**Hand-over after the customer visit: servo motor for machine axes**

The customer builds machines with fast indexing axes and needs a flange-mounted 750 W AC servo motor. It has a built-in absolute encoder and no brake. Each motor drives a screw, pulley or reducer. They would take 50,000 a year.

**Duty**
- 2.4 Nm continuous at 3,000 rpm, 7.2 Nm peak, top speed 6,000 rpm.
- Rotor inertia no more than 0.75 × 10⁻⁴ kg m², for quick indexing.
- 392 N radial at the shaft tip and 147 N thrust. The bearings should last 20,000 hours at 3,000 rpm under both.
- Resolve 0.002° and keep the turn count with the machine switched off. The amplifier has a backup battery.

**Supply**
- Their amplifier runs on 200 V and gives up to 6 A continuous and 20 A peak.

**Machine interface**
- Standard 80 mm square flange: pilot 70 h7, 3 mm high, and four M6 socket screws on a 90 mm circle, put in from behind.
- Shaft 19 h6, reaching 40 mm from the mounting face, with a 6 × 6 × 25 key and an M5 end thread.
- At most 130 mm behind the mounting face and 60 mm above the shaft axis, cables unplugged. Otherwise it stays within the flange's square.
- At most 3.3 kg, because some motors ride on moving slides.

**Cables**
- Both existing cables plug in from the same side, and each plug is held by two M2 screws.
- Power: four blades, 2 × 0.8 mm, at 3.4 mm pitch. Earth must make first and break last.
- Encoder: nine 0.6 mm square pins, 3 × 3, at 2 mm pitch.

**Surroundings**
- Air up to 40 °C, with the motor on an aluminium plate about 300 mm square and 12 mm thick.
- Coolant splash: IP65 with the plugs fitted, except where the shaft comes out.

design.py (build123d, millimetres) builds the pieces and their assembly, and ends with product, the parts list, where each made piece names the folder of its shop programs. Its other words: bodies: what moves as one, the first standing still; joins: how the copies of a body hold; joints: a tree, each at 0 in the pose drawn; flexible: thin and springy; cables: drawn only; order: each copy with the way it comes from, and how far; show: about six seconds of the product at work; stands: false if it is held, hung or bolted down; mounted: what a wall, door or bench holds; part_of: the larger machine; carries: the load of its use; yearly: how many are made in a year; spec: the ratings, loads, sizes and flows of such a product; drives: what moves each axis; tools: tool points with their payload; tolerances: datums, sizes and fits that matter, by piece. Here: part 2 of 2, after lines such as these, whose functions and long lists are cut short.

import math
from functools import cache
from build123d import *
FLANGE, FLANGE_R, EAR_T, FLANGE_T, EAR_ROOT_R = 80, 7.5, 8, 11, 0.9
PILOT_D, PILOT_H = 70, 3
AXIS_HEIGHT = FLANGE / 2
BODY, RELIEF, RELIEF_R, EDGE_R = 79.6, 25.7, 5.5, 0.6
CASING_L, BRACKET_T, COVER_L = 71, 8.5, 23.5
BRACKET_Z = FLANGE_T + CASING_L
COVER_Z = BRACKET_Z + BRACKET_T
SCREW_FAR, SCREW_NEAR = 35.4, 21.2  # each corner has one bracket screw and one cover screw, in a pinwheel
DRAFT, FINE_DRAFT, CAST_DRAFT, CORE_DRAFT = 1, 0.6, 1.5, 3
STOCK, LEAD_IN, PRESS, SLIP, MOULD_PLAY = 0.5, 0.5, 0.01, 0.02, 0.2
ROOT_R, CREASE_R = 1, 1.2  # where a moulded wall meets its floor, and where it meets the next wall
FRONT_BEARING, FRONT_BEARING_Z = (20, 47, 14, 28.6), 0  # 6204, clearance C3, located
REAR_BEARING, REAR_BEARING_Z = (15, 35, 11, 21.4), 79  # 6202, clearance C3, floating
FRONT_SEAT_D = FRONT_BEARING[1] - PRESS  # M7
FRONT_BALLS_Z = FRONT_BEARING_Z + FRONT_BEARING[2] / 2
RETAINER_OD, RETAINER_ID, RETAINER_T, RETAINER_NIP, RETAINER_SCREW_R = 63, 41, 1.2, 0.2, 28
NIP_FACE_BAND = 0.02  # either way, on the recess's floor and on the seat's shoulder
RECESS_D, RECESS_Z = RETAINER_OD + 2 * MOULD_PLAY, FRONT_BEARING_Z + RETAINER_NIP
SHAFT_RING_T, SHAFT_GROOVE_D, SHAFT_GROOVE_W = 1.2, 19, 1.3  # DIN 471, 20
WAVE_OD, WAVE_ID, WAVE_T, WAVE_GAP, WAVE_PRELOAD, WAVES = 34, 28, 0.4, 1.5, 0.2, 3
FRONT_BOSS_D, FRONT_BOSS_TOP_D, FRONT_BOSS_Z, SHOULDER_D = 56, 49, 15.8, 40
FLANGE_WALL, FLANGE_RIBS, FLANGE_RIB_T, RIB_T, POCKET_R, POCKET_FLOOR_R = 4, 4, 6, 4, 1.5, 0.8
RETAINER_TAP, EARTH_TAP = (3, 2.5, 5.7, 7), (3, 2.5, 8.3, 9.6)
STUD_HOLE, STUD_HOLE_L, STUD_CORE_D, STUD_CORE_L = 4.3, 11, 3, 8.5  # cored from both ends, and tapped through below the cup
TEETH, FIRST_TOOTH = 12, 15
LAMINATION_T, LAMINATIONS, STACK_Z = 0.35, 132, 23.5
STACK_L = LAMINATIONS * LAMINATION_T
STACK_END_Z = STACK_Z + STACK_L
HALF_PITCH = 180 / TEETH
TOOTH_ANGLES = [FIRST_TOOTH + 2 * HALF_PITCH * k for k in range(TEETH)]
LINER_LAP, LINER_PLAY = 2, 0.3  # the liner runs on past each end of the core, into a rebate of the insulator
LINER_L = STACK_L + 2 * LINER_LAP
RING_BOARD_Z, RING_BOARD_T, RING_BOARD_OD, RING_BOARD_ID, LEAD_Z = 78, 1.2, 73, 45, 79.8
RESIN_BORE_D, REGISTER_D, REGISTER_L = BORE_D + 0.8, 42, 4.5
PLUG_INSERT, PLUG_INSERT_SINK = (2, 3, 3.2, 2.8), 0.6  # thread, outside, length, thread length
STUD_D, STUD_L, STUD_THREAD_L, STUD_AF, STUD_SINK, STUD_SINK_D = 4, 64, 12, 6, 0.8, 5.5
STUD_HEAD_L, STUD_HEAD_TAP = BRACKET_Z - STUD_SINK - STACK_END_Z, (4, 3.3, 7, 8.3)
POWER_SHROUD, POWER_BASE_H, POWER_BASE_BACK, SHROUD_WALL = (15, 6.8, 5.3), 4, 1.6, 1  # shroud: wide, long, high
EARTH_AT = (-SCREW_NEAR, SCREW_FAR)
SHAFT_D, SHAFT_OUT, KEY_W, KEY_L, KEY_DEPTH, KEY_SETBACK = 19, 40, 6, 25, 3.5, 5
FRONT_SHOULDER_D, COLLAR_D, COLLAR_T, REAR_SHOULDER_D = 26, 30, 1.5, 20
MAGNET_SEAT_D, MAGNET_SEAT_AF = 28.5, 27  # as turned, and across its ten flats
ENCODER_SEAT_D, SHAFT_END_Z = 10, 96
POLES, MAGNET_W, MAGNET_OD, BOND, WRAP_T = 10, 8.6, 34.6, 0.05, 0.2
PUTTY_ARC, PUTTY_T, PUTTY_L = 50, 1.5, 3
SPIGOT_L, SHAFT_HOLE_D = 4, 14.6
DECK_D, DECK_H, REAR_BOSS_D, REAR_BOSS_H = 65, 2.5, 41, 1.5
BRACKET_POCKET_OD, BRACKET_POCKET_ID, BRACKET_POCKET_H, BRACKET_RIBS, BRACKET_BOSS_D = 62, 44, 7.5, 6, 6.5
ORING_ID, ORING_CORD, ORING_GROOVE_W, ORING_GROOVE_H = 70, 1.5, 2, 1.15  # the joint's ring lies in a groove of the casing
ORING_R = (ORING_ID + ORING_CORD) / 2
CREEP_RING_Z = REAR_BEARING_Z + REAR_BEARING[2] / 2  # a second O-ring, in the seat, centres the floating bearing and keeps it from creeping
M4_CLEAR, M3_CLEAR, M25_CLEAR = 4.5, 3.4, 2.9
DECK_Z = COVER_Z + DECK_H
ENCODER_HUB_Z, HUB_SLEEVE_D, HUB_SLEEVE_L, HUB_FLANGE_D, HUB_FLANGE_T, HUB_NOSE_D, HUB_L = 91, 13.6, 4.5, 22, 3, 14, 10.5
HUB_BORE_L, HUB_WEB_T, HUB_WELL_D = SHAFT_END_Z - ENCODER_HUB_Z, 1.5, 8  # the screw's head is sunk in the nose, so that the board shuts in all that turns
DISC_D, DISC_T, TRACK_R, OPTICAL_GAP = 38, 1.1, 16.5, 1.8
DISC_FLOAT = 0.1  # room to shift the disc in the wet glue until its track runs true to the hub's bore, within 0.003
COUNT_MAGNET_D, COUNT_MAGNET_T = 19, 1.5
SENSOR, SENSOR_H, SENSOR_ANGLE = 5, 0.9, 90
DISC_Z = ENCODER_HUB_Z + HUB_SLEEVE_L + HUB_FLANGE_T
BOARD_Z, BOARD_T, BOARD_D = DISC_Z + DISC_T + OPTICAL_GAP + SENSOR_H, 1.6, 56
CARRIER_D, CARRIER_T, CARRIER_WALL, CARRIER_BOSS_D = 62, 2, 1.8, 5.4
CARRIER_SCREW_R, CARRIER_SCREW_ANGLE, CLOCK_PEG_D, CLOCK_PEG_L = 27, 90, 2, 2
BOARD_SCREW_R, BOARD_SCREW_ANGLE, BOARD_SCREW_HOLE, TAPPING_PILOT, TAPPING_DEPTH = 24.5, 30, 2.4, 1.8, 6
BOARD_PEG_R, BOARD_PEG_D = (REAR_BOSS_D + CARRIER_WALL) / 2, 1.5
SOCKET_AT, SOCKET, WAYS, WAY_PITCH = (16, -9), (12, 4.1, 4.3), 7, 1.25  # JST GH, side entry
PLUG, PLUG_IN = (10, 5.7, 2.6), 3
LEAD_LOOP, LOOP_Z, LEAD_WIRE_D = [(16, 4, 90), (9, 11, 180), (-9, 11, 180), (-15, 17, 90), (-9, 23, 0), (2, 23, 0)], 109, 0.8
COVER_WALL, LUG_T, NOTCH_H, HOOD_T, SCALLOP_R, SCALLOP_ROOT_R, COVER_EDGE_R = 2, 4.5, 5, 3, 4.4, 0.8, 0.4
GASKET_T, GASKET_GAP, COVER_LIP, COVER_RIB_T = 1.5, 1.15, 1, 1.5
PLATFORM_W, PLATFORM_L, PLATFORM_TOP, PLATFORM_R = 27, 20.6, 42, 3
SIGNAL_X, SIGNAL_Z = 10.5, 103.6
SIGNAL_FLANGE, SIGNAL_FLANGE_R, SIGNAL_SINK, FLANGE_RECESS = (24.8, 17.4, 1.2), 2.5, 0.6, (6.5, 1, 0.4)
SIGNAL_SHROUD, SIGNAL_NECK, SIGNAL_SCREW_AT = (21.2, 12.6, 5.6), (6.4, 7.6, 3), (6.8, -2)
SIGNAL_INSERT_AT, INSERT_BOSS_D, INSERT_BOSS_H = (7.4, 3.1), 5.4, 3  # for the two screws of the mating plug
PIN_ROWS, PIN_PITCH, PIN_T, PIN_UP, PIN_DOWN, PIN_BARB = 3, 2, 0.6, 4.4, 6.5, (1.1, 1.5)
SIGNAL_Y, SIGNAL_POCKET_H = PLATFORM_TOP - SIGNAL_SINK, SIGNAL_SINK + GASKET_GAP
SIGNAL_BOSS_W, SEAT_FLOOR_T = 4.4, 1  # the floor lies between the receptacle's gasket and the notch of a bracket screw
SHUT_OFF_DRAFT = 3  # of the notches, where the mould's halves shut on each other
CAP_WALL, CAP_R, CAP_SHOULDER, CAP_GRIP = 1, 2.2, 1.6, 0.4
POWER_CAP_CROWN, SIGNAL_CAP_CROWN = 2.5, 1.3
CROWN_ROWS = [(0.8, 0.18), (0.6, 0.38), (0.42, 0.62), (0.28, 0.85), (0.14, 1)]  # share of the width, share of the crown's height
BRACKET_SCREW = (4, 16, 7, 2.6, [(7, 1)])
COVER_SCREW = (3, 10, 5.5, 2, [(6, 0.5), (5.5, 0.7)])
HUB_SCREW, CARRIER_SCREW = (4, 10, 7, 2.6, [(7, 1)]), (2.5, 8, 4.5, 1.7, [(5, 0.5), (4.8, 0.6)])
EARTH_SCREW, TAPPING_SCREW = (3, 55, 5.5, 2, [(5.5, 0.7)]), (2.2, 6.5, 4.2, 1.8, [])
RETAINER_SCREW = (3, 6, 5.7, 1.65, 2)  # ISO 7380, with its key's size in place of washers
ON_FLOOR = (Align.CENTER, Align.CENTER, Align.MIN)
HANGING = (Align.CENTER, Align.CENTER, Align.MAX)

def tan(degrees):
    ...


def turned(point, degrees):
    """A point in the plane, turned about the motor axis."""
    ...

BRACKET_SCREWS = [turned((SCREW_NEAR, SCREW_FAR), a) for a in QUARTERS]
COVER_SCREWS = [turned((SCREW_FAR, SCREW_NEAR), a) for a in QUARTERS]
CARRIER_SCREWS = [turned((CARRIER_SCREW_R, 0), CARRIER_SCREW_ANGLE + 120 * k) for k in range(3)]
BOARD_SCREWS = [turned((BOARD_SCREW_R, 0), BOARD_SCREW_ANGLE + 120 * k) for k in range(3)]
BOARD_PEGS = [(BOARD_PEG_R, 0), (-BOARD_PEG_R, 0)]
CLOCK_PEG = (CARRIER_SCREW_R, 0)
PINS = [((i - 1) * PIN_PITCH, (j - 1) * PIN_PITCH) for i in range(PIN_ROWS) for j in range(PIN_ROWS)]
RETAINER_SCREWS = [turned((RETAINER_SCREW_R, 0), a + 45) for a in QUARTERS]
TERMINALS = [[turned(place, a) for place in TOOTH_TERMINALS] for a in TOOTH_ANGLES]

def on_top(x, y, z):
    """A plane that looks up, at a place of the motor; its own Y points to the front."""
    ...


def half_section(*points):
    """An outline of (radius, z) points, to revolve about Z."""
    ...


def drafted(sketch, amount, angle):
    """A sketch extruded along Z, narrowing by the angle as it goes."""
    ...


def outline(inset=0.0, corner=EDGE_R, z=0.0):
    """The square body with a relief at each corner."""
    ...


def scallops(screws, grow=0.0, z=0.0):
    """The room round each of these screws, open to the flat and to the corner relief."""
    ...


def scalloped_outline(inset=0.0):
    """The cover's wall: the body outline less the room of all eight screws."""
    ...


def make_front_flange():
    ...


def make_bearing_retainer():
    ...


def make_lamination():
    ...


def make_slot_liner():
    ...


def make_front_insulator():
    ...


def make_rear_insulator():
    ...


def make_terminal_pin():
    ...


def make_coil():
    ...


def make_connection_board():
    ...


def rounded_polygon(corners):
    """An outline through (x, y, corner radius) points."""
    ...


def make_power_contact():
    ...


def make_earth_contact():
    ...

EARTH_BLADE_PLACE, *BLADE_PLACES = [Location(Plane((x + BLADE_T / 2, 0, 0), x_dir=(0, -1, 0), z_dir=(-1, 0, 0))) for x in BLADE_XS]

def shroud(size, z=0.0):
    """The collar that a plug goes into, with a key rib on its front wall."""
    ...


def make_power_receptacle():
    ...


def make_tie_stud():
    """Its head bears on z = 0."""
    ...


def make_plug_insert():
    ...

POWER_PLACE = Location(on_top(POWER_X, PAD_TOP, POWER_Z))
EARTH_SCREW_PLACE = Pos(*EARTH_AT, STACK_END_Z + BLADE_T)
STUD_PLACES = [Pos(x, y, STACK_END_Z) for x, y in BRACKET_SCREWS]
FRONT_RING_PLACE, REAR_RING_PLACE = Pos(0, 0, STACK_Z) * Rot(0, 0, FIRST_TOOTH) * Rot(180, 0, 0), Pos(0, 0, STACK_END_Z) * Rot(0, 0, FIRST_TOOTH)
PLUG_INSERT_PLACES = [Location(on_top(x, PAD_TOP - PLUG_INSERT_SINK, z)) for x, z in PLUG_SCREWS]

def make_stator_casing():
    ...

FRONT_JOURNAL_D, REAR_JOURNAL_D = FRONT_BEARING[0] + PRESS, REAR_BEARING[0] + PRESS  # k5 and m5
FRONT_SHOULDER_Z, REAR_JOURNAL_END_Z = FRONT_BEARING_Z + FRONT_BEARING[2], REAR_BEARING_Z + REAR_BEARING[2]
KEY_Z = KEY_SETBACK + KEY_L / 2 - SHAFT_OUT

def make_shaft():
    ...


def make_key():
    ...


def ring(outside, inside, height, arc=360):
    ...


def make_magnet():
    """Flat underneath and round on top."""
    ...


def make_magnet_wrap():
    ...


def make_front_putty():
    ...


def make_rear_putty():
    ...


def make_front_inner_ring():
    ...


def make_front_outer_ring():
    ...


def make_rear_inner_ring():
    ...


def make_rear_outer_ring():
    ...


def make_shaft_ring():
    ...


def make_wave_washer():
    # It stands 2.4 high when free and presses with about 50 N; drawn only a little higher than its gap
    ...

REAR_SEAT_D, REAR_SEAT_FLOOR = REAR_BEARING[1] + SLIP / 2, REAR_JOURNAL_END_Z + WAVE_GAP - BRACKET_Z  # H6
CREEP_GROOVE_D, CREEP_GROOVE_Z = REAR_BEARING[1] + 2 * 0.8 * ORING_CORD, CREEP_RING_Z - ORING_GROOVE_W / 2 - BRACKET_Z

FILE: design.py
@cache
def bracket_casting():
    """The bracket as die-cast, with stock on both faces, spigots and seat."""
    deck, front = BRACKET_T + DECK_H, -SPIGOT_L - STOCK
    with BuildSketch(Plane.XY.offset(-STOCK)) as pockets:
        Circle(BRACKET_POCKET_OD / 2)
        Circle(BRACKET_POCKET_ID / 2, mode=Mode.SUBTRACT)
        with PolarLocations(0, BRACKET_RIBS, CARRIER_SCREW_ANGLE):
            Rectangle(BODY / 2, RIB_T, align=(Align.MIN, Align.CENTER), mode=Mode.SUBTRACT)
        with PolarLocations(0, len(CARRIER_SCREWS), CARRIER_SCREW_ANGLE):
            Rectangle(BODY / 2, BRACKET_BOSS_D - 1, align=(Align.MIN, Align.CENTER), mode=Mode.SUBTRACT)
        fillet(pockets.vertices(), 2 * POCKET_R)
    with BuildPart() as rooms:
        add(drafted(pockets.sketch, BRACKET_POCKET_H + STOCK, CORE_DRAFT))
        fillet(rooms.edges().group_by(Axis.Z)[-1], POCKET_FLOOR_R)
    with BuildPart() as casting:
        add(drafted(outline(z=BRACKET_T + STOCK), -BRACKET_T - 2 * STOCK, CAST_DRAFT))
        for d, start, end in ((REGISTER_D, -STOCK, front), (DECK_D, BRACKET_T + STOCK, deck + STOCK), (REAR_BOSS_D, deck + STOCK, deck + REAR_BOSS_H + STOCK)):
            with BuildSketch(Plane.XY.offset(start)):
                Circle(d / 2 + STOCK)
            extrude(amount=end - start, taper=CORE_DRAFT)
        add(rooms.part, mode=Mode.SUBTRACT)
        revolve(half_section((0, front), (REAR_SEAT_D / 2 - STOCK / 2, front), (REAR_SEAT_D / 2 - 1.5 * STOCK, REAR_SEAT_FLOOR - STOCK), (SHAFT_HOLE_D / 2 - STOCK, REAR_SEAT_FLOOR - STOCK),
                             (SHAFT_HOLE_D / 2 - 1.5 * STOCK, deck + REAR_BOSS_H + STOCK), (0, deck + REAR_BOSS_H + STOCK)), Axis.Z, mode=Mode.SUBTRACT)
        with BuildSketch(Plane.XY.offset(-STOCK)):
            with Locations(BRACKET_SCREWS):
                Circle(M4_CLEAR / 2 - STOCK / 2)
        extrude(amount=BRACKET_T + 2 * STOCK, taper=CAST_DRAFT, mode=Mode.SUBTRACT)
    return casting.part


def bracket_front_contour():
    """(radius, z) from the rim over the spigot into the bearing seat."""
    spigot, seat = REGISTER_D / 2 - PRESS, REAR_SEAT_D / 2
    return [(BODY, 0), (spigot, 0), (spigot, LEAD_IN - SPIGOT_L), (spigot - LEAD_IN, -SPIGOT_L), (seat + LEAD_IN, -SPIGOT_L), (seat, LEAD_IN - SPIGOT_L), (seat, REAR_SEAT_FLOOR),
            (SHAFT_HOLE_D / 2, REAR_SEAT_FLOOR)]


def bracket_rear_contour():
    """(radius, z) from the shaft hole over the carrier's pilot and the cover's spigot to the rim."""
    deck, boss, spigot = BRACKET_T + DECK_H, (REAR_BOSS_D - MOULD_PLAY) / 2, DECK_D / 2
    top = deck + REAR_BOSS_H
    return [(SHAFT_HOLE_D / 2, top), (boss - LEAD_IN, top), (boss, top - LEAD_IN), (boss, deck), (spigot - LEAD_IN, deck), (spigot, deck - LEAD_IN), (spigot, BRACKET_T), (BODY, BRACKET_T)]


@cache
def make_rear_bracket():
    with BuildPart() as bracket:
        add(bracket_casting())
        revolve(half_section(*bracket_front_contour(), *bracket_rear_contour()), Axis.Z, mode=Mode.INTERSECT)
        with Locations((0, 0, CREEP_GROOVE_Z)):
            Cylinder(CREEP_GROOVE_D / 2, ORING_GROOVE_W, align=ON_FLOOR, mode=Mode.SUBTRACT)
        for places, d in ((BRACKET_SCREWS, M4_CLEAR), (COVER_SCREWS, COVER_SCREW[0]), (CARRIER_SCREWS, CARRIER_SCREW[0]), ([CLOCK_PEG], CLOCK_PEG_D)):
            with Locations(places):
                Hole(d / 2)
    return bracket.part


@cache
def make_o_ring():
    with BuildPart() as seal:
        Torus(ORING_R, ORING_CORD / 2)
    return seal.part


@cache
def make_seat_o_ring():
    with BuildPart() as seal:
        Torus((REAR_BEARING[1] + ORING_CORD) / 2, ORING_CORD / 2)
    return seal.part


# ---------------------------------------------------------------- encoder

def hub_contours():
    """(radius, z) from the sleeve's end out to the flange's rim, and from the nose's end likewise."""
    sleeve, nose, rim, seat, edge = HUB_SLEEVE_D / 2, HUB_NOSE_D / 2, HUB_FLANGE_D / 2, HUB_SLEEVE_L + HUB_FLANGE_T, 0.3
    return ([(sleeve - edge, 0), (sleeve, edge), (sleeve, HUB_SLEEVE_L), (rim - edge, HUB_SLEEVE_L), (rim, HUB_SLEEVE_L + edge)],
            [(nose - edge, HUB_L), (nose, HUB_L - edge), (nose, seat), (rim - edge, seat), (rim, seat - edge)])


@cache
def make_encoder_hub():
    """The floor of its bore is drawn against the shaft's end."""
    front, rear = hub_contours()
    with BuildPart() as hub:
        revolve(half_section((0, 0), *front, *rear[::-1], (0, HUB_L)), Axis.Z)
        Cylinder(ENCODER_SEAT_D / 2, HUB_BORE_L, align=ON_FLOOR, mode=Mode.SUBTRACT)
        chamfer(hub.edges().filter_by(GeomType.CIRCLE).group_by(SortBy.RADIUS)[0].sort_by(Axis.Z)[0], 0.3)
        with Locations((0, 0, HUB_L)):
            CounterBoreHole(M4_CLEAR / 2, HUB_WELL_D / 2, HUB_L - HUB_BORE_L - HUB_WEB_T)
    return hub.part


@cache
def make_code_disc():
    return ring(DISC_D, HUB_NOSE_D + 2 * DISC_FLOAT, DISC_T)


@cache
def make_count_magnet():
    return ring(COUNT_MAGNET_D, HUB_NOSE_D + 2 * BOND, COUNT_MAGNET_T)


@cache
def make_optics_carrier():
    height, bore, lean = BOARD_Z - DECK_Z, REAR_BOSS_D / 2, tan(FINE_DRAFT)
    with BuildSketch(Plane.XY.offset(CARRIER_T)) as wall:
        Circle(bore + CARRIER_WALL + (height - CARRIER_T) * lean)
        with Locations(BOARD_SCREWS):
            Circle(CARRIER_BOSS_D / 2)
        fillet([v for v in wall.vertices() if any(math.dist((v.X, v.Y), place) < CARRIER_BOSS_D / 2 + 0.01 for place in BOARD_SCREWS)], CREASE_R)
    with BuildPart() as carrier:
        Cone(CARRIER_D / 2, CARRIER_D / 2 - CARRIER_T * lean, CARRIER_T, align=ON_FLOOR)
        add(drafted(wall.sketch, height - CARRIER_T, FINE_DRAFT))
        fillet(carrier.faces().filter_by(Axis.Z).sort_by(Axis.Z)[1].inner_wires()[0].edges(), ROOT_R)
        revolve(half_section((0, 0), (bore + 0.3, 0), (bore, 0.3), (bore, CARRIER_T), (bore + (height - CARRIER_T) * lean, height), (0, height)), Axis.Z, mode=Mode.SUBTRACT)
        with Locations([(x, y, height) for x, y in BOARD_SCREWS]):
            Cylinder(TAPPING_PILOT / 2, TAPPING_DEPTH, align=HANGING, mode=Mode.SUBTRACT)
        with Locations(CARRIER_SCREWS):
            Hole(M25_CLEAR / 2)
        with Locations([(x, y, height) for x, y in BOARD_PEGS]):
            Cylinder((BOARD_PEG_D - MOULD_PLAY) / 2, BOARD_T, align=ON_FLOOR)
        with Locations(CLOCK_PEG):
            Cylinder((CLOCK_PEG_D - MOULD_PLAY) / 2, CLOCK_PEG_L, align=HANGING)
        ends = carrier.edges().group_by(Axis.Z)
        chamfer(ends[0] + ends[-1], 0.3)
    return carrier.part


@cache
def make_encoder_board():
    with BuildPart() as board:
        with BuildSketch():
            Circle(BOARD_D / 2)
            for places, d in ((BOARD_SCREWS, BOARD_SCREW_HOLE), (BOARD_PEGS, BOARD_PEG_D)):
                with Locations(places):
                    Circle(d / 2, mode=Mode.SUBTRACT)
        extrude(amount=BOARD_T)
    return board.part


@cache
def make_optical_sensor():
    """Lamp and photodiode array in one QFN package, which hangs under the board."""
    with BuildPart() as chip:
        Box(SENSOR, SENSOR, SENSOR_H, align=HANGING)
        with Locations((0, 0, -SENSOR_H)):
            Box(SENSOR / 2, SENSOR * 0.6, 0.1, align=ON_FLOOR, mode=Mode.SUBTRACT)
    return chip.part


def plug_section(grow=0.0):
    """The plug across its mouth, with the rib that keys it."""
    with BuildSketch(Plane.XZ) as section:
        with Locations((0, SOCKET[2] / 2 - 0.3)):
            Rectangle(PLUG[0] + 2 * grow, PLUG[2] + 2 * grow)
        with Locations((0, SOCKET[2] / 2 + 0.3)):
            Rectangle(PLUG[0] / 3 + 2 * grow, PLUG[2] + 2 * grow)
    return section.sketch


@cache
def make_lead_socket():
    """Its mouth lies on y = 0 and faces +Y."""
    with BuildPart() as socket:
        Box(*SOCKET, align=(Align.CENTER, Align.MAX, Align.MIN))
        extrude(plug_section(), amount=PLUG_IN, mode=Mode.SUBTRACT)
    return socket.part


@cache
def make_lead_plug():
    with BuildPart() as plug:
        extrude(plug_section(PRESS), amount=PLUG_IN)
        extrude(plug_section(PRESS), amount=PLUG_IN - PLUG[1])
    return plug.part


# ---------------------------------------------------------------- cover, z = 0 under its lugs

def signal_flange_outline(grow=0.0):
    with BuildSketch() as rim:
        RectangleRounded(SIGNAL_FLANGE[0] + 2 * grow, SIGNAL_FLANGE[1] + 2 * grow, SIGNAL_FLANGE_R + grow)
    return rim.sketch


SIGNAL_SCREWS = [turned(SIGNAL_SCREW_AT, a) for a in (0, 180)]
SIGNAL_INSERT_PLACES = [Pos(*turned(SIGNAL_INSERT_AT, a), SIGNAL_FLANGE[2] + INSERT_BOSS_H) for a in (0, 180)]


def creases_below(top, edges):
    """Those edges that run down from the sharp corners of a face."""
    ends = [(e @ t, e % t) for e in top.edges() for t in (0, 1)]
    corners = [p for p, a in ends for q, b in ends if (p - q).length < 0.01 and abs(a.dot(b)) < 0.9]
    return [e for e in edges if e.center().Z < top.center().Z - 1 and any((e @ t - p).length < 0.01 for t in (0, 1) for p in corners)]


def platform_outline():
    with BuildSketch(on_top(SIGNAL_X, PLATFORM_TOP, COVER_L - PLATFORM_L / 2)) as platform:
        Rectangle(PLATFORM_W, PLATFORM_L)
        fillet(platform.vertices().group_by(Axis.Y)[0], PLATFORM_R)
    return platform.sketch


@cache
def cover_outside():
    """The cover's outer form, solid: scalloped corners and the connector platform."""
    with BuildPart() as cover:
        add(drafted(outline(corner=EDGE_R + COVER_EDGE_R), COVER_L, DRAFT))
        # The corner under the platform has no scallop behind its hood
        for screws, floor in ((COVER_SCREWS, LUG_T), (BRACKET_SCREWS[1:], NOTCH_H + HOOD_T)):
            with BuildPart(mode=Mode.SUBTRACT) as rooms:
                add(drafted(scallops(screws, (COVER_L - floor) * tan(DRAFT), z=COVER_L), floor - COVER_L, DRAFT))
                fillet(rooms.edges().group_by(Axis.Z)[0], SCALLOP_ROOT_R)
        fillet(creases_below(cover.faces().sort_by(Axis.Z)[-1], cover.edges()), EDGE_R)
        fillet(cover.edges().group_by(Axis.Z)[-1], COVER_EDGE_R)
        extrude(platform_outline(), amount=BODY / 2 - COVER_WALL - PLATFORM_TOP)
        fillet(cover.edges().group_by(Axis.Y)[-1], COVER_EDGE_R)
    return cover.part


def rounded_room(sketch, depth):
    """A drafted hollow, rounded where its walls meet each other and its floor."""
    with BuildPart() as room:
        add(drafted(sketch, depth, DRAFT))
        fillet(creases_below(room.faces().sort_by(Axis.Z)[-1], room.edges()), CREASE_R)
        fillet(room.edges().group_by(Axis.Z)[-1], ROOT_R)
    return room.part


@cache
def cover_notches():
    """The room under the hoods for the heads of the bracket screws; it stops short of the platform's floor."""
    with BuildSketch() as mouths:
        add(scallops(BRACKET_SCREWS))
        Rectangle(FLANGE + 2 * STOCK, FLANGE + 2 * STOCK, mode=Mode.INTERSECT)
    with BuildPart() as notches:
        add(drafted(mouths.sketch, NOTCH_H, SHUT_OFF_DRAFT))
        extrude(platform_outline(), amount=-SIGNAL_POCKET_H - SEAT_FLOOR_T, mode=Mode.SUBTRACT)
    return notches.part


@cache
def cover_room():
    """The hollow inside the cover, less four ribs that centre it on the bracket and the bosses of the receptacle's screws."""
    depth = COVER_L - COVER_WALL
    with BuildPart() as room:
        add(rounded_room(scalloped_outline(COVER_WALL), depth))
        with BuildSketch(Plane.XY.offset(depth)):
            with PolarLocations((DECK_D + MOULD_PLAY) / 2 - depth * tan(FINE_DRAFT), 4, math.degrees(math.atan2(SCREW_NEAR, SCREW_FAR))):
                Rectangle(2 * COVER_WALL, COVER_RIB_T, align=(Align.MIN, Align.CENTER))
        extrude(amount=-depth, taper=FINE_DRAFT, mode=Mode.SUBTRACT)
        # The corner under the platform is cored out from its screw's notch
        with BuildSketch() as corner:
            add(scallops(BRACKET_SCREWS[:1]))
            Rectangle(2 * (RELIEF - COVER_WALL), 2 * (PLATFORM_TOP - SIGNAL_POCKET_H - COVER_WALL), mode=Mode.INTERSECT)
        add(rounded_room(corner.sketch, depth))
        for x, forward in SIGNAL_SCREWS:
            with BuildSketch(Plane.XY.offset(COVER_L), mode=Mode.PRIVATE) as boss:
                with Locations((SIGNAL_X + x, PLATFORM_TOP - SIGNAL_POCKET_H - TAPPING_DEPTH)):
                    RectangleRounded(SIGNAL_BOSS_W, 1.5 * TAPPING_DEPTH, SIGNAL_BOSS_W / 3, align=(Align.CENTER, Align.MIN))
            add(drafted(boss.sketch, SIGNAL_Z - forward - COVER_Z - SIGNAL_BOSS_W / 2 - COVER_L, FINE_DRAFT), mode=Mode.SUBTRACT)
    return room.part


@cache
def make_encoder_cover():
    seat = on_top(SIGNAL_X, PLATFORM_TOP - SIGNAL_POCKET_H, SIGNAL_Z - COVER_Z)
    with BuildPart() as cover:
        add(cover_outside())
        add(cover_room(), mode=Mode.SUBTRACT)
        # The gasket lies in a rebate, behind a lip that seats on the bracket
        with BuildSketch():
            add(scalloped_outline(COVER_LIP))
        extrude(amount=GASKET_GAP, mode=Mode.SUBTRACT)
        add(cover_notches(), mode=Mode.SUBTRACT)
        with Locations(COVER_SCREWS):
            Cylinder(M3_CLEAR / 2, LUG_T, align=ON_FLOOR, mode=Mode.SUBTRACT)
        # Seat and window of the encoder receptacle
        with BuildSketch(seat):
            add(signal_flange_outline(MOULD_PLAY / 2))
        extrude(amount=SIGNAL_POCKET_H, mode=Mode.SUBTRACT)
        with BuildSketch(seat):
            RectangleRounded(SIGNAL_NECK[0] + 2 * MOULD_PLAY, SIGNAL_NECK[1] + 2 * MOULD_PLAY, 1)
        extrude(amount=-2 * COVER_WALL, taper=DRAFT, mode=Mode.SUBTRACT)
        # Two pads stop the receptacle when its gasket is squeezed
        with BuildSketch(seat):
            with Locations(SIGNAL_SCREWS):
                Circle(SIGNAL_BOSS_W / 2)
        extrude(amount=GASKET_GAP)
        with BuildSketch(seat.offset(GASKET_GAP)):
            with Locations(SIGNAL_SCREWS):
                Circle(TAPPING_PILOT / 2)
        extrude(amount=-TAPPING_DEPTH, mode=Mode.SUBTRACT)
    return cover.part


@cache
def make_cover_gasket():
    with BuildPart() as gasket:
        with BuildSketch():
            add(scalloped_outline(COVER_LIP + MOULD_PLAY / 2))
            Circle(DECK_D / 2 + 2 * BOND, mode=Mode.SUBTRACT)
        extrude(amount=GASKET_T)
    return gasket.part


@cache
def make_receptacle_gasket():
    # A moulded ring of round cord, 60 Shore A, that lies along the wall of the receptacle's seat
    centre_line = signal_flange_outline(-GASKET_T / 2).wire()
    with BuildPart() as gasket:
        with BuildSketch(centre_line ^ 0):
            Circle(GASKET_T / 2)
        sweep(path=centre_line)
    return gasket.part


def pin_corners():
    """An encoder contact in its flat, Y up from the underside of the receptacle's flange; its barb lies in the neck."""
    half, top, (barb, barb_l) = PIN_T / 2, SIGNAL_FLANGE[2] + PIN_UP, PIN_BARB
    side = [(half, -PIN_DOWN, half - BOND), (half, -barb_l, half), (barb / 2, -barb_l / 2, half), (half, 0, half), (half, top, half - BOND)]
    return side + [(-x, y, radius) for x, y, radius in side[::-1]]


@cache
def make_encoder_contact():
    with BuildPart() as pin:
        extrude(rounded_polygon(pin_corners()), amount=PIN_T, dir=(0, 0, 1))
    return pin.part


PIN_PLACES = [Location(Plane((x, y + PIN_T / 2, 0), x_dir=(1, 0, 0), z_dir=(0, -1, 0))) for x, y in PINS]


@cache
def make_encoder_receptacle():
    thick = SIGNAL_FLANGE[2]
    with BuildPart() as receptacle:
        extrude(signal_flange_outline(), amount=thick)
        add(shroud(SIGNAL_SHROUD, thick))
        with BuildSketch():
            RectangleRounded(*SIGNAL_NECK[:2], 1)
        extrude(amount=-SIGNAL_NECK[2], taper=CORE_DRAFT)
        with Locations(SIGNAL_SCREWS):
            Hole(BOARD_SCREW_HOLE / 2)
        with Locations(SIGNAL_INSERT_PLACES):
            Cylinder(INSERT_BOSS_D / 2, INSERT_BOSS_H, align=HANGING)
            add(make_plug_insert(), mode=Mode.SUBTRACT)
            Cylinder(PLUG_INSERT[0] / 2, PLUG_INSERT[3], align=HANGING, mode=Mode.SUBTRACT)
        with Locations([(0, s * (SIGNAL_FLANGE[1] / 2 - FLANGE_RECESS[1] + 0.1), thick) for s in (-1, 1)]):
            Box(*FLANGE_RECESS, align=HANGING, mode=Mode.SUBTRACT)
        with Locations(PIN_PLACES):
            add(make_encoder_contact(), mode=Mode.SUBTRACT)
    return receptacle.part


def shipping_cap(size, crown):
    """A dipped cap for that shroud, whose top draws up to a pip."""
    wide, long, high = size
    outer_w, outer_l, top = wide + 2 * CAP_WALL, long + 2 * CAP_WALL, high + CAP_WALL
    with BuildPart() as cap:
        with BuildSketch():
            RectangleRounded(outer_w, outer_l, CAP_R)
        extrude(amount=top - CAP_SHOULDER)
        for angle in range(0, 81, 20):
            inset = CAP_SHOULDER * (1 - math.cos(math.radians(angle)))
            with BuildSketch(Plane.XY.offset(top - CAP_SHOULDER * (1 - math.sin(math.radians(angle))))):
                RectangleRounded(outer_w - 2 * inset, outer_l - 2 * inset, CAP_R - inset / 3)
        for share, rise in CROWN_ROWS:
            with BuildSketch(Plane.XY.offset(top + rise * crown)):
                across = share * (outer_l - 2 * CAP_SHOULDER)
                RectangleRounded(across + share ** 1.3 * (outer_w - outer_l), across, 0.45 * across)
        loft(ruled=True)
        with BuildSketch():
            RectangleRounded(wide - CAP_GRIP, long - CAP_GRIP, CAP_R - CAP_WALL)
        extrude(amount=high, taper=FINE_DRAFT, mode=Mode.SUBTRACT)
    return cap.part


@cache
def make_power_cap():
    return shipping_cap(POWER_SHROUD, POWER_CAP_CROWN)


@cache
def make_encoder_cap():
    return shipping_cap(SIGNAL_SHROUD, SIGNAL_CAP_CROWN)


# ---------------------------------------------------------------- screws

def pan_screw(size):
    """A cross-recessed pan head screw, on its captive washers if it has any."""
    thread, length, head_d, head_h, washers = size
    stack = sum(t for _, t in washers)
    with BuildPart() as screw:
        with Locations((0, 0, stack)):
            Cylinder(head_d / 2, head_h, align=ON_FLOOR)
        fillet(screw.edges().sort_by(Axis.Z)[-1], 0.55 * head_h)
        for k, (d, t) in enumerate(washers):
            z, edge = sum(t for _, t in washers[:k]), t / 5
            revolve(half_section((0, z), (d / 2 - edge, z), (d / 2, z + edge), (d / 2, z + t - edge), (d / 2 - edge, z + t), (0, z + t)), Axis.Z)
        tip, edge = stack - length, thread / 8
        revolve(half_section((0, 0), (thread / 2, 0), (thread / 2, tip + edge), (thread / 2 - edge, tip), (0, tip)), Axis.Z)
        for turn in (0, 90):
            with BuildSketch(Plane.XZ.rotated((0, 0, turn))):
                with Locations((0, stack + head_h)):
                    Polygon((-0.3 * head_d, 0), (-0.08 * head_d, -0.75 * head_h), (0.08 * head_d, -0.75 * head_h), (0.3 * head_d, 0), align=None)
            extrude(amount=thread / 8, both=True, mode=Mode.SUBTRACT)
    return screw.part


def make_bracket_screw():
    return pan_screw(BRACKET_SCREW)


def make_cover_screw():
    return pan_screw(COVER_SCREW)


def make_hub_screw():
    return pan_screw(HUB_SCREW)


def make_earth_screw():
    return pan_screw(EARTH_SCREW)


def make_carrier_screw():
    return pan_screw(CARRIER_SCREW)


def make_tapping_screw():
    return pan_screw(TAPPING_SCREW)


def make_retainer_screw():
    thread, length, head_d, head_h, key = RETAINER_SCREW
    with BuildPart() as screw:
        with BuildSketch(Plane.XZ):
            with BuildLine():
                Polyline((0.6 * key, head_h), (0, head_h), (0, -length), (0.4 * thread, -length), (thread / 2, 0.1 * thread - length), (thread / 2, 0), (head_d / 2, 0), (head_d / 2, 0.15 * head_h))
                RadiusArc((head_d / 2, 0.15 * head_h), (0.6 * key, head_h), -0.6 * head_d)
            make_face()
        revolve(axis=Axis.Z)
        with BuildSketch(Plane.XY.offset(head_h)):
            RegularPolygon(key / 2, 6, major_radius=False)
        extrude(amount=-0.7 * head_h, mode=Mode.SUBTRACT)
    return screw.part


# The motor lies on its side: its Z is the product's x, its X the product's y
MOTOR = Location(Plane((0, 0, AXIS_HEIGHT), x_dir=(0, 1, 0), z_dir=(1, 0, 0)))
SIGNAL_PLACE = Location(on_top(SIGNAL_X, SIGNAL_Y, SIGNAL_Z))
SOCKET_PLACE = Pos(*SOCKET_AT, BOARD_Z + BOARD_T)


def at(z, x=0.0, y=0.0, turn=0.0):
    return MOTOR * Pos(x, y, z) * Rot(0, 0, turn)


if __name__ == "__main__":
    bracket_screw, cover_screw, carrier_screw, tapping_screw = make_bracket_screw(), make_cover_screw(), make_carrier_screw(), make_tapping_screw()
    retainer_screw = make_retainer_screw()
    assembly = Compound(children=[
        MOTOR * make_front_flange(),  # Front flange-1
        MOTOR * make_stator_casing(),  # Stator casing-1
        *[at(STACK_Z + k * LAMINATION_T) * make_lamination() for k in range(LAMINATIONS)],  # Lamination
        *[at(STACK_Z - LINER_LAP, turn=a + HALF_PITCH) * make_slot_liner() for a in TOOTH_ANGLES],  # Slot liner
        MOTOR * FRONT_RING_PLACE * make_front_insulator(),  # Front insulator-1
        MOTOR * REAR_RING_PLACE * make_rear_insulator(),  # Rear insulator-1
        *[at(LEAD_Z, x, y) * make_terminal_pin() for pair in TERMINALS for x, y in pair],  # Terminal pin
        *[at(STACK_Z, turn=a) * make_coil() for a in TOOTH_ANGLES],  # Coil
        *[MOTOR * place * make_tie_stud() for place in STUD_PLACES],  # Tie stud
        at(RING_BOARD_Z) * make_connection_board(),  # Connection board-1
        MOTOR * POWER_PLACE * make_power_receptacle(),  # Power receptacle-1
        *[MOTOR * POWER_PLACE * place * make_power_contact() for place in BLADE_PLACES],  # Power contact
        MOTOR * POWER_PLACE * EARTH_BLADE_PLACE * make_earth_contact(),  # Earth contact-1
        MOTOR * EARTH_SCREW_PLACE * make_earth_screw(),  # Earth screw-1
        *[MOTOR * place * make_plug_insert() for place in PLUG_INSERT_PLACES],  # Plug insert
        MOTOR * make_shaft(),  # Shaft-1
        MOTOR * Location(on_top(0, SHAFT_D / 2 - KEY_DEPTH, KEY_Z)) * make_key(),  # Key-1
        *[at(STACK_Z, turn=360 * k / POLES) * make_magnet() for k in range(POLES)],  # Magnet
        at(STACK_Z) * make_magnet_wrap(),  # Magnet wrap-1
        at(STACK_Z - COLLAR_T - PUTTY_L, turn=245) * make_front_putty(),  # Front putty-1
        at(STACK_END_Z, turn=65) * make_rear_putty(),  # Rear putty-1
        at(FRONT_BEARING_Z) * make_front_inner_ring(),  # Front inner ring-1
        at(FRONT_BEARING_Z) * make_front_outer_ring(),  # Front outer ring-1
        at(FRONT_BEARING_Z - RETAINER_T) * make_bearing_retainer(),  # Bearing retainer-1
        *[at(FRONT_BEARING_Z - RETAINER_T, x, y) * Rot(180, 0, 0) * retainer_screw for x, y in RETAINER_SCREWS],  # Retainer screw
        at(FRONT_BEARING_Z - SHAFT_RING_T) * make_shaft_ring(),  # Shaft ring-1
        at(REAR_BEARING_Z) * make_rear_inner_ring(),  # Rear inner ring-1
        at(REAR_BEARING_Z) * make_rear_outer_ring(),  # Rear outer ring-1

        at(REAR_JOURNAL_END_Z - WAVE_PRELOAD / 2) * make_wave_washer(),  # Wave washer-1
        at(BRACKET_Z) * make_rear_bracket(),  # Rear bracket-1
        at(CREEP_RING_Z) * make_seat_o_ring(),  # Seat O-ring-1
        at(BRACKET_Z - ORING_GROOVE_H / 2) * make_o_ring(),  # O-ring-1
        *[at(COVER_Z, x, y) * bracket_screw for x, y in BRACKET_SCREWS],  # Bracket screw
        at(ENCODER_HUB_Z) * make_encoder_hub(),  # Encoder hub-1
        at(DISC_Z) * make_code_disc(),  # Code disc-1
        at(DISC_Z + DISC_T) * make_count_magnet(),  # Count magnet-1
        at(SHAFT_END_Z + HUB_WEB_T) * make_hub_screw(),  # Hub screw-1
        at(DECK_Z) * make_optics_carrier(),  # Optics carrier-1
        *[at(DECK_Z + CARRIER_T, x, y) * carrier_screw for x, y in CARRIER_SCREWS],  # Carrier screw
        at(BOARD_Z) * make_encoder_board(),  # Encoder board-1
        at(BOARD_Z, *turned((TRACK_R, 0), SENSOR_ANGLE)) * make_optical_sensor(),  # Optical sensor-1
        MOTOR * SOCKET_PLACE * make_lead_socket(),  # Lead socket-1
        MOTOR * SOCKET_PLACE * make_lead_plug(),  # Lead plug-1
        *[at(BOARD_Z + BOARD_T, x, y) * tapping_screw for x, y in BOARD_SCREWS],  # Tapping screw
        at(COVER_Z) * make_cover_gasket(),  # Cover gasket-1
        at(COVER_Z) * make_encoder_cover(),  # Encoder cover-1
        *[at(COVER_Z + LUG_T, x, y) * cover_screw for x, y in COVER_SCREWS],  # Cover screw
        MOTOR * SIGNAL_PLACE * Pos(0, 0, -GASKET_GAP / 2) * make_receptacle_gasket(),  # Receptacle gasket-1
        MOTOR * SIGNAL_PLACE * make_encoder_receptacle(),  # Encoder receptacle-1
        *[MOTOR * SIGNAL_PLACE * place * make_encoder_contact() for place in PIN_PLACES],  # Encoder contact
        *[MOTOR * SIGNAL_PLACE * place * make_plug_insert() for place in SIGNAL_INSERT_PLACES],  # Plug insert
        *[MOTOR * SIGNAL_PLACE * Pos(x, y, SIGNAL_FLANGE[2]) * tapping_screw for x, y in SIGNAL_SCREWS],  # Tapping screw
        MOTOR * POWER_PLACE * make_power_cap(),  # Power cap-1
        MOTOR * SIGNAL_PLACE * Pos(0, 0, SIGNAL_FLANGE[2]) * make_encoder_cap(),  # Encoder cap-1
    ])


def copies(name, count):
    return [f"{name}-{k + 1}" for k in range(count)]


def made(material, finish, **more):
    return {"material": material, "finish": finish, **more}


def screw(name, size, pitch):
    thread, length, _, _, washers = size
    return {"bought": name, "material": "mild steel S235", "finish": "nickel",
            "threads": [{"male": True, "d": thread, "pitch": pitch, "from": [0, 0, 0], "to": [0, 0, sum(t for _, t in washers) - length]}]}


def insert(name, size, pitch):
    return {"bought": name, "material": "brass C360", "finish": "brass", "threads": [{"male": False, "d": size[0], "pitch": pitch, "from": [0, 0, 0], "to": [0, 0, -size[3]]}]}


def thread(male, size, pitch, x, y, start, end):
    return {"male": male, "d": size, "pitch": pitch, "from": [x, y, start], "to": [x, y, end]}


def fit(drawn, z, nominal, lower, upper):
    """A round face about the motor axis, with its ISO 286 limits in microns from the nominal size."""
    return {"at": [drawn / 2, 0, z], "size": [round(nominal - drawn + limit / 1000, 3) for limit in (lower, upper)]}


def world(x, y, z):
    """A point of the motor in the product's frame."""
    return [z, x, y + AXIS_HEIGHT]


def put(names, way=None, travel=10, **more):
    return {"put": [names] if isinstance(names, str) else names, **({"from": way, "travel": travel} if way else {}), **more}


def lead_wire(way, pin, colour):
    """One wire from the plug on the encoder board to a contact of the receptacle."""
    x, z = SOCKET_AT[0] + (way - (WAYS - 1) / 2) * WAY_PITCH, BOARD_Z + BOARD_T + SOCKET[2] / 2 - 0.3
    tail_x, tail_z, aside = SIGNAL_X + PINS[pin][0], SIGNAL_Z - PINS[pin][1], (way - (WAYS - 1) / 2) * (LEAD_WIRE_D + 0.1)
    loop = [["frame", world(*(c + d for c, d in zip(place, turned((0, -aside), heading))), LOOP_Z), [0, *turned((1, 0), heading)]] for *place, heading in LEAD_LOOP]
    return {"d": LEAD_WIRE_D, "finish": f"{colour} plastic", "through": [
        ["frame", world(x, SOCKET_AT[1] + PLUG[1] - PLUG_IN, z), UP], *loop,
        ["frame", world(SIGNAL_X + aside, BOARD_D / 2 + 1, (LOOP_Z + 2 * tail_z) / 3), [(tail_z - LOOP_Z) / 10, 0, 1]],
        ["frame", world(tail_x, SIGNAL_Y - PIN_DOWN, tail_z), UP]]}


FRONT, REAR, UP = [-1, 0, 0], [1, 0, 0], [0, 0, 1]
GREY, BLACK = "#4a4b4d plastic", "#1c1c1e plastic"
CORE, LINERS, COILS, MAGNETS = copies("Lamination", LAMINATIONS), copies("Slot liner", TEETH), copies("Coil", TEETH), copies("Magnet", POLES)
END_RINGS, TERMINAL_PINS, STUDS = ["Front insulator-1", "Rear insulator-1"], copies("Terminal pin", 2 * TEETH), copies("Tie stud", 4)
BLADE_COPIES, PIN_COPIES, TAPPING = copies("Power contact", len(BLADE_PLACES)), copies("Encoder contact", len(PINS)), copies("Tapping screw", 5)
PLUG_INSERTS = copies("Plug insert", 4)

MADE = {
    "Front flange": made("aluminium A380", "#b4b4b0 aluminium", threads=[
        *[thread(False, STUD_D, 0.7, *place, STACK_Z - STUD_HOLE_L, 0) for place in BRACKET_SCREWS],
        *[thread(False, RETAINER_TAP[0], 0.5, *place, RECESS_Z, RECESS_Z + RETAINER_TAP[2]) for place in RETAINER_SCREWS],
        thread(False, EARTH_TAP[0], 0.5, *EARTH_AT, STACK_Z, STACK_Z - EARTH_TAP[2])]),
    "Bearing retainer": made("steel DC01", "zinc steel"),
    "Stator casing": made("bakelite", GREY),
    "Lamination": made("electrical steel M270-35A", "steel"),
    "Slot liner": made("PET", "#e8e4d0 plastic"),
    "Front insulator": made("PBT-GF30 V0", "#e6dcc0 plastic"),
    "Rear insulator": made("PBT-GF30 V0", "#e6dcc0 plastic", set=True),
    "Connection board": made("FR4", "green"),
    "Tie stud": made("cold-heading steel C10C", "zinc steel", threads=[
        thread(True, STUD_D, 0.7, 0, 0, STUD_THREAD_L - STUD_L, -STUD_L), thread(False, STUD_HEAD_TAP[0], 0.7, 0, 0, STUD_HEAD_L, STUD_HEAD_L - STUD_HEAD_TAP[2])]),
    "Power receptacle": made("PBT-GF30 V0", BLACK),
    "Power contact": made("brass C260", "tin"),
    "Earth contact": made("brass C260", "tin"),
    "Shaft": made("steel C45", "steel"),
    "Rear bracket": made("aluminium A380", "#2c2e3c paint"),
    "Encoder hub": made("aluminium 6061-T6", "aluminium"),
    "Optics carrier": made("PPS-GF40", BLACK),
    "Encoder board": made("FR4", "green"),
    "Cover gasket": made("rubber NBR", "black rubber"),
    "Encoder cover": made("PBT-GF30 V0", GREY),
    "Receptacle gasket": made("rubber NBR", "black rubber"),
    "Encoder receptacle": made("PBT-GF30 V0", GREY),
    "Encoder contact": made("phosphor bronze", "gold"),
}

product = {
    "name": "750 W AC servo motor, 80 mm flange",
    "yearly": 50000,
    "pieces": {
        **{name: {"folder": name.lower().replace(" ", "_"), **piece} for name, piece in MADE.items()},
        "Coil": {"bought": "enamelled copper winding wire 0.6 mm, class 155, 68 turns", "material": "copper", "finish": "copper", "grams": 21.4},
        "Terminal pin": {"bought": "knurled bobbin terminal pin 1 x 6, tinned", "material": "brass C260", "finish": "tin"},
        "Magnet": {"bought": "NdFeB flat-bottomed arc magnet N48SH, nickel plated", "material": "NdFeB", "finish": "nickel", "grams": 10.7},
        "Magnet wrap": {"bought": "resin-impregnated glass banding tape 0.2 mm", "material": "glass fibre tape", "finish": "#d8c890 plastic", "grams": 2},
        "Front putty": {"bought": "epoxy balancing putty", "material": "epoxy", "finish": "#3a6fb0 plastic", "grams": 0.1},
        "Rear putty": {"bought": "epoxy balancing putty", "material": "epoxy", "finish": "#3a6fb0 plastic", "grams": 0.1},
        "Front inner ring": {"bought": "BEARING 6204"},
        "Front outer ring": {"bought": "BEARING 6204"},
        "Rear inner ring": {"bought": "BEARING 6202"},
        "Rear outer ring": {"bought": "BEARING 6202"},
        "Shaft ring": {"bought": "DIN 471 retaining ring (circlip) 20 x 1.2", "material": "spring steel", "finish": "blackened steel", "flexible": True},
        "Wave washer": {"bought": "bearing preload wave washer 34 x 28 x 0.4, free height 2.4", "material": "spring steel", "finish": "blackened steel", "flexible": True},
        "Key": {"bought": "DIN 6885 A parallel key 6 x 6 x 25", "material": "steel C45", "finish": "steel"},
        "O-ring": {"bought": "ORING 70x1.5", "material": "rubber NBR"},
        "Seat O-ring": {"bought": "ORING 35x1.5", "material": "rubber NBR"},
        "Plug insert": insert("moulded-in knurled brass insert M2 x 3.2, blind", PLUG_INSERT, 0.4),
        "Code disc": {"bought": "reflective glass code disc 38 x 14 x 1.1, absolute", "material": "glass", "finish": "chrome"},
        "Count magnet": {"bought": "ferrite ring magnet 19 x 14 x 1.5, magnetised across", "material": "ferrite", "finish": "#303030 plastic", "grams": 0.9},
        "Optical sensor": {"bought": "reflective optical absolute encoder chip with LED, QFN-32, 5 V, 18 bit", "material": "epoxy", "finish": BLACK, "grams": 0.1},
        "Lead socket": {"bought": "JST GH socket SM07B-GHS-TB, 7 ways, 1 A", "material": "PA9T", "finish": "#efe8d4 plastic", "grams": 0.3},
        "Lead plug": {"bought": "JST GH plug GHR-07V-S, 7 ways, 1 A", "material": "PBT-GF30", "finish": "white plastic", "grams": 0.2},
        "Power cap": {"bought": "dipped soft cap, rectangular 14.6 x 6.4 inside", "material": "TPE", "finish": BLACK, "grams": 0.6},
        "Encoder cap": {"bought": "dipped soft cap, rectangular 20.8 x 12.2 inside", "material": "TPE", "finish": BLACK, "grams": 0.9},
        "Bracket screw": screw("JIS B 1188 pan head screw M4 x 16 with captive spring washer, nickel plated", BRACKET_SCREW, 0.7),
        "Cover screw": screw("JIS B 1188 pan head screw M3 x 10 with captive spring and plain washer, nickel plated", COVER_SCREW, 0.5),
        "Hub screw": screw("JIS B 1188 pan head screw M4 x 10 with captive spring washer, nickel plated", HUB_SCREW, 0.7),
        "Earth screw": screw("pan head screw M3 x 55 with captive spring washer, nickel plated", EARTH_SCREW, 0.5),
        "Retainer screw": {"bought": "ISO7380 M3x6 with pre-applied thread lock"},
        "Carrier screw": screw("JIS B 1188 pan head screw M2.5 x 8 with captive spring and plain washer, nickel plated", CARRIER_SCREW, 0.45),
        "Tapping screw": {"bought": "TAPPING 2.2x6.5"},
    },
    "bodies": {
        "frame": ["Front flange-1"],
        "rotor": ["Shaft-1", "Key-1", *MAGNETS, "Magnet wrap-1", "Front putty-1", "Rear putty-1", "Front inner ring-1", "Rear inner ring-1", "Shaft ring-1",
                  "Encoder hub-1", "Code disc-1", "Count magnet-1", "Hub screw-1"],
    },
    "joins": [
        *[[a, b, "weld"] for a, b in zip(CORE, CORE[1:])],  # laser seams in the four grooves
        ["Front insulator-1", CORE[0], "press"], ["Rear insulator-1", CORE[-1], "press"], ["Rear insulator-1", "Connection board-1", "stake"],
        *[[pin, "Rear insulator-1", "press"] for pin in TERMINAL_PINS],
        *[[COILS[k // 2], pin, "solder"] for k, pin in enumerate(TERMINAL_PINS)],
        *[[lead, "Connection board-1", "solder"] for lead in [*TERMINAL_PINS, *BLADE_COPIES]],
        *[["Power receptacle-1", blade, "overmould"] for blade in ["Earth contact-1", *BLADE_COPIES]],
        *[["Stator casing-1", inside, "overmould"] for inside in ["Front flange-1", *CORE, *LINERS, *END_RINGS, *COILS, *TERMINAL_PINS, *STUDS, "Connection board-1", "Earth contact-1",
                                                                   "Earth screw-1", "Power receptacle-1", *BLADE_COPIES, *PLUG_INSERTS[:2]]],
        *[[magnet, "Shaft-1", "glue"] for magnet in MAGNETS],
        *[["Magnet wrap-1", magnet, "glue"] for magnet in MAGNETS],
        ["Front putty-1", "Shaft-1", "glue"], ["Rear putty-1", "Shaft-1", "glue"],
        ["Key-1", "Shaft-1", "press"], ["Front inner ring-1", "Shaft-1", "press"], ["Rear inner ring-1", "Shaft-1", "press"],
        ["Front outer ring-1", "Front flange-1", "press"], ["Shaft ring-1", "Shaft-1", "snap"],
        ["Code disc-1", "Encoder hub-1", "glue"], ["Count magnet-1", "Encoder hub-1", "glue"],
        ["Optical sensor-1", "Encoder board-1", "solder"], ["Lead socket-1", "Encoder board-1", "solder"],
        ["Lead plug-1", "Lead socket-1", "press"],  # the plug also latches in its socket, by a catch that is not drawn
        *[["Encoder receptacle-1", inside, "overmould"] for inside in [*PIN_COPIES, *PLUG_INSERTS[2:]]],
        ["Power cap-1", "Power receptacle-1", "press"], ["Encoder cap-1", "Encoder receptacle-1", "press"],
    ],
    "joints": [{"name": "shaft", "type": "hinge", "on": "frame", "moves": "rotor", "at": world(0, 0, 0), "axis": REAR}],
    # With the magnets at 100 C it gives 2.4 N m at 5.0 A and, as the teeth saturate, 7.2 N m at 16.7 A; at 6,000 rpm it makes 191 V at most between lines
    # At its rating, on a 300 x 300 x 12 aluminium plate in air of 40 C, it loses 65 W: winding 109 C, rear bracket 97 C, flange 80 C
    "drives": [{"joint": "shaft", "by": [COILS[0], MAGNETS[0]], "rated": 2.4, "peak": 7.2, "speed": 36000, "brake": False}],
    "tools": [{"on": "Shaft-1", "at": world(0, 0, -SHAFT_OUT), "payload_kg": 40}],
    # Rails, all from the amplifier, which also holds the fuses, the overload trip and the stop circuit:
    #   U, V, W: 200 V, 5.0 A at the rating, 16.7 A peak: power contacts -> a plane each in the connection board -> terminal pins -> coils, in star
    #   earth: earth contact -> earth screw -> flange -> tie studs -> bracket screws, on the bracket's bare turned face; the studs clamp the core's welded seams on the flange
    #   5 V, 0.1 A, and 3.6 V battery for the turn count: encoder contacts -> lead -> J1 of the encoder board
    #   position: optical sensor and magnetic latches -> controller -> RS-485 driver -> TVS array at J1 -> the lead's data pair
    "cables": [lead_wire(way, pin, colour) for way, (pin, colour) in enumerate([(0, "red"), (1, "black"), (2, "blue"), (3, "white"), (5, "orange"), (6, "brown"), (8, "green")])],
    "order": [
        {"group": "rear insulator", "steps": [put("Rear insulator-1"), put(TERMINAL_PINS, REAR)]},
        {"group": "stator", "steps": [
            put(CORE[0]), *[put(sheet, REAR, 5) for sheet in CORE[1:]],
            put("Front insulator-1", FRONT), put(LINERS, REAR, LINER_L + 5), put("@rear insulator", REAR), put(COILS, in_place="wound")]},
        {"group": "power receptacle", "steps": [put(["Earth contact-1", *BLADE_COPIES]), put("Power receptacle-1", UP)]},
        {"group": "connection", "steps": [put("Connection board-1"), put("@power receptacle", FRONT)]},
        # The magnets are bonded before they are magnetised
        {"group": "rotor", "steps": [
            put("Shaft-1"), put(MAGNETS[::2], REAR, STACK_L + 40), put(MAGNETS[1::2], REAR, STACK_L + 40), put("Magnet wrap-1", in_place="wound"),
            put("Front putty-1", [0, 0, -1]), put("Rear putty-1", UP), put(["Rear inner ring-1", "Rear outer ring-1"], REAR, 30)]},
        # The wave washer drops into the bracket's seat; the rotor's bearing shuts it in, and the seat's O-ring holds the two together
        # Seat and O-ring get a film of PFPE grease, which does not fog the code disc, so that the washer can slide the bearing
        {"group": "rotor in bracket", "steps": [put("Rear bracket-1"), put("Wave washer-1", FRONT, 20), put("Seat O-ring-1", in_place="opened"), put("@rotor", FRONT, 25)]},
        # The disc is centred optically on the turning hub before its glue is cured
        {"group": "disc", "steps": [put("Encoder hub-1"), put("Code disc-1", REAR), put("Count magnet-1", REAR)]},
        {"group": "encoder board", "steps": [put("Encoder board-1"), put("Optical sensor-1", FRONT), put("Lead socket-1", REAR)]},
        {"group": "encoder receptacle", "steps": [put([*PIN_COPIES, *PLUG_INSERTS[2:]]), put("Encoder receptacle-1", UP)]},
        {"group": "cover", "steps": [put("Encoder cover-1"), put("Receptacle gasket-1", UP), put("@encoder receptacle", UP, 15), put(TAPPING[3:], UP, 15)]},
        # The studs go in with sealing thread lock, and are tightened with an expanding mandrel in the core's bore and the bearing seat
        put("Front flange-1"), put("@stator", REAR, 20), put(STUDS, REAR, STUD_L + 5), put("@connection", REAR, 20), put("Earth screw-1", REAR, 70),
        put(PLUG_INSERTS[:2], UP), put("Stator casing-1", REAR, 90),
        put(["Front inner ring-1", "Front outer ring-1"], FRONT, 25), put("Bearing retainer-1", FRONT), put(copies("Retainer screw", 4), FRONT),
        put("O-ring-1", REAR), put("@rotor in bracket", REAR, 130), put(copies("Bracket screw", 4), REAR, 25), put("Shaft ring-1", FRONT, 45), put("Key-1", UP),
        put("@disc", REAR), put("Hub screw-1", REAR, 15), put("Optics carrier-1", REAR, 20), put(copies("Carrier screw", 3), REAR, 20),
        # The closed encoder is run against a master; what is left of its error, and the pole offset, go into the board's memory
        put("@encoder board", REAR, 15), put(TAPPING[:3], REAR, 15),
        put("Cover gasket-1", REAR, 25), put("Lead plug-1", UP, 5), put("@cover", REAR, 30), put(copies("Cover screw", 4), REAR, 35),
        put("Power cap-1", UP), put("Encoder cap-1", UP),
    ],
    "tolerances": {
        # Output end h6, front journal k5, rear journal m5
        "Shaft": {"datums": [[(FRONT_JOURNAL_D + FRONT_SHOULDER_D) / 4, 0, FRONT_SHOULDER_Z], [FRONT_JOURNAL_D / 2, 0, FRONT_BALLS_Z], [MAGNET_SEAT_AF / 2, 0, STACK_Z + STACK_L / 2]],
                  "features": [fit(SHAFT_D - PRESS, KEY_Z, SHAFT_D, -13, 0), fit(FRONT_JOURNAL_D, FRONT_BALLS_Z, FRONT_BEARING[0], 2, 11),
                               fit(REAR_JOURNAL_D, CREEP_RING_Z, REAR_BEARING[0], 7, 15)]},
        # From the mounting face, the bearing seat and the top side: pilot h7, seat M7, and the two faces that set the retainer's nip
        "Front flange": {"datums": [[0, -(FLANGE + PILOT_D) / 4, 0], [FRONT_SEAT_D / 2, 0, FRONT_BALLS_Z], [0, FLANGE / 2, LEAD_IN]],
                         "features": [fit(PILOT_D, -PILOT_H / 2, PILOT_D, -30, 0), fit(FRONT_SEAT_D, FRONT_BALLS_Z, FRONT_BEARING[1], -25, 0),
                                      {"at": [RETAINER_SCREW_R, 0, RECESS_Z], "place": NIP_FACE_BAND},
                                      {"at": [(SHOULDER_D + FRONT_SEAT_D) / 4, 0, FRONT_SHOULDER_Z], "place": NIP_FACE_BAND}]},
        # Floating seat H6, on both sides of its O-ring
        "Rear bracket": {"features": [fit(REAR_SEAT_D, z, REAR_BEARING[1], 0, 16) for z in (0, REAR_SEAT_FLOOR - WAVE_GAP)]},
    },
    "show": [{"move": {"shaft": 90}, "seconds": 0.7}, {"move": {"shaft": 180}, "seconds": 0.7}, {"move": {"shaft": 1080}, "seconds": 2.6, "steady": True}, {"move": {"shaft": 0}, "seconds": 2}],
    "stands": False, "mounted": ["Front flange-1"], "part_of": "machine axis",
    "carries": [{"on": ["Shaft-1"], "newtons": 392}],
    # IP65 holds with the plugs screwed on, and not at the shaft's passage
    "spec": {"size": [SHAFT_OUT + COVER_Z + COVER_L, FLANGE, None], "grams": 2900, "volts": 200, "watts": 750, "ip": 65, "mates": [["Front flange-1", "PCD 90"]],
             "loads": [{"on": "Shaft-1", "newtons": 392, "way": [0, 0, -1], "at": world(0, 0, -SHAFT_OUT)}, {"on": "Shaft-1", "newtons": 147, "way": REAR, "at": world(0, 0, -SHAFT_OUT)},
                       {"joint": "shaft", "newton_metres": 7.2}]},
}
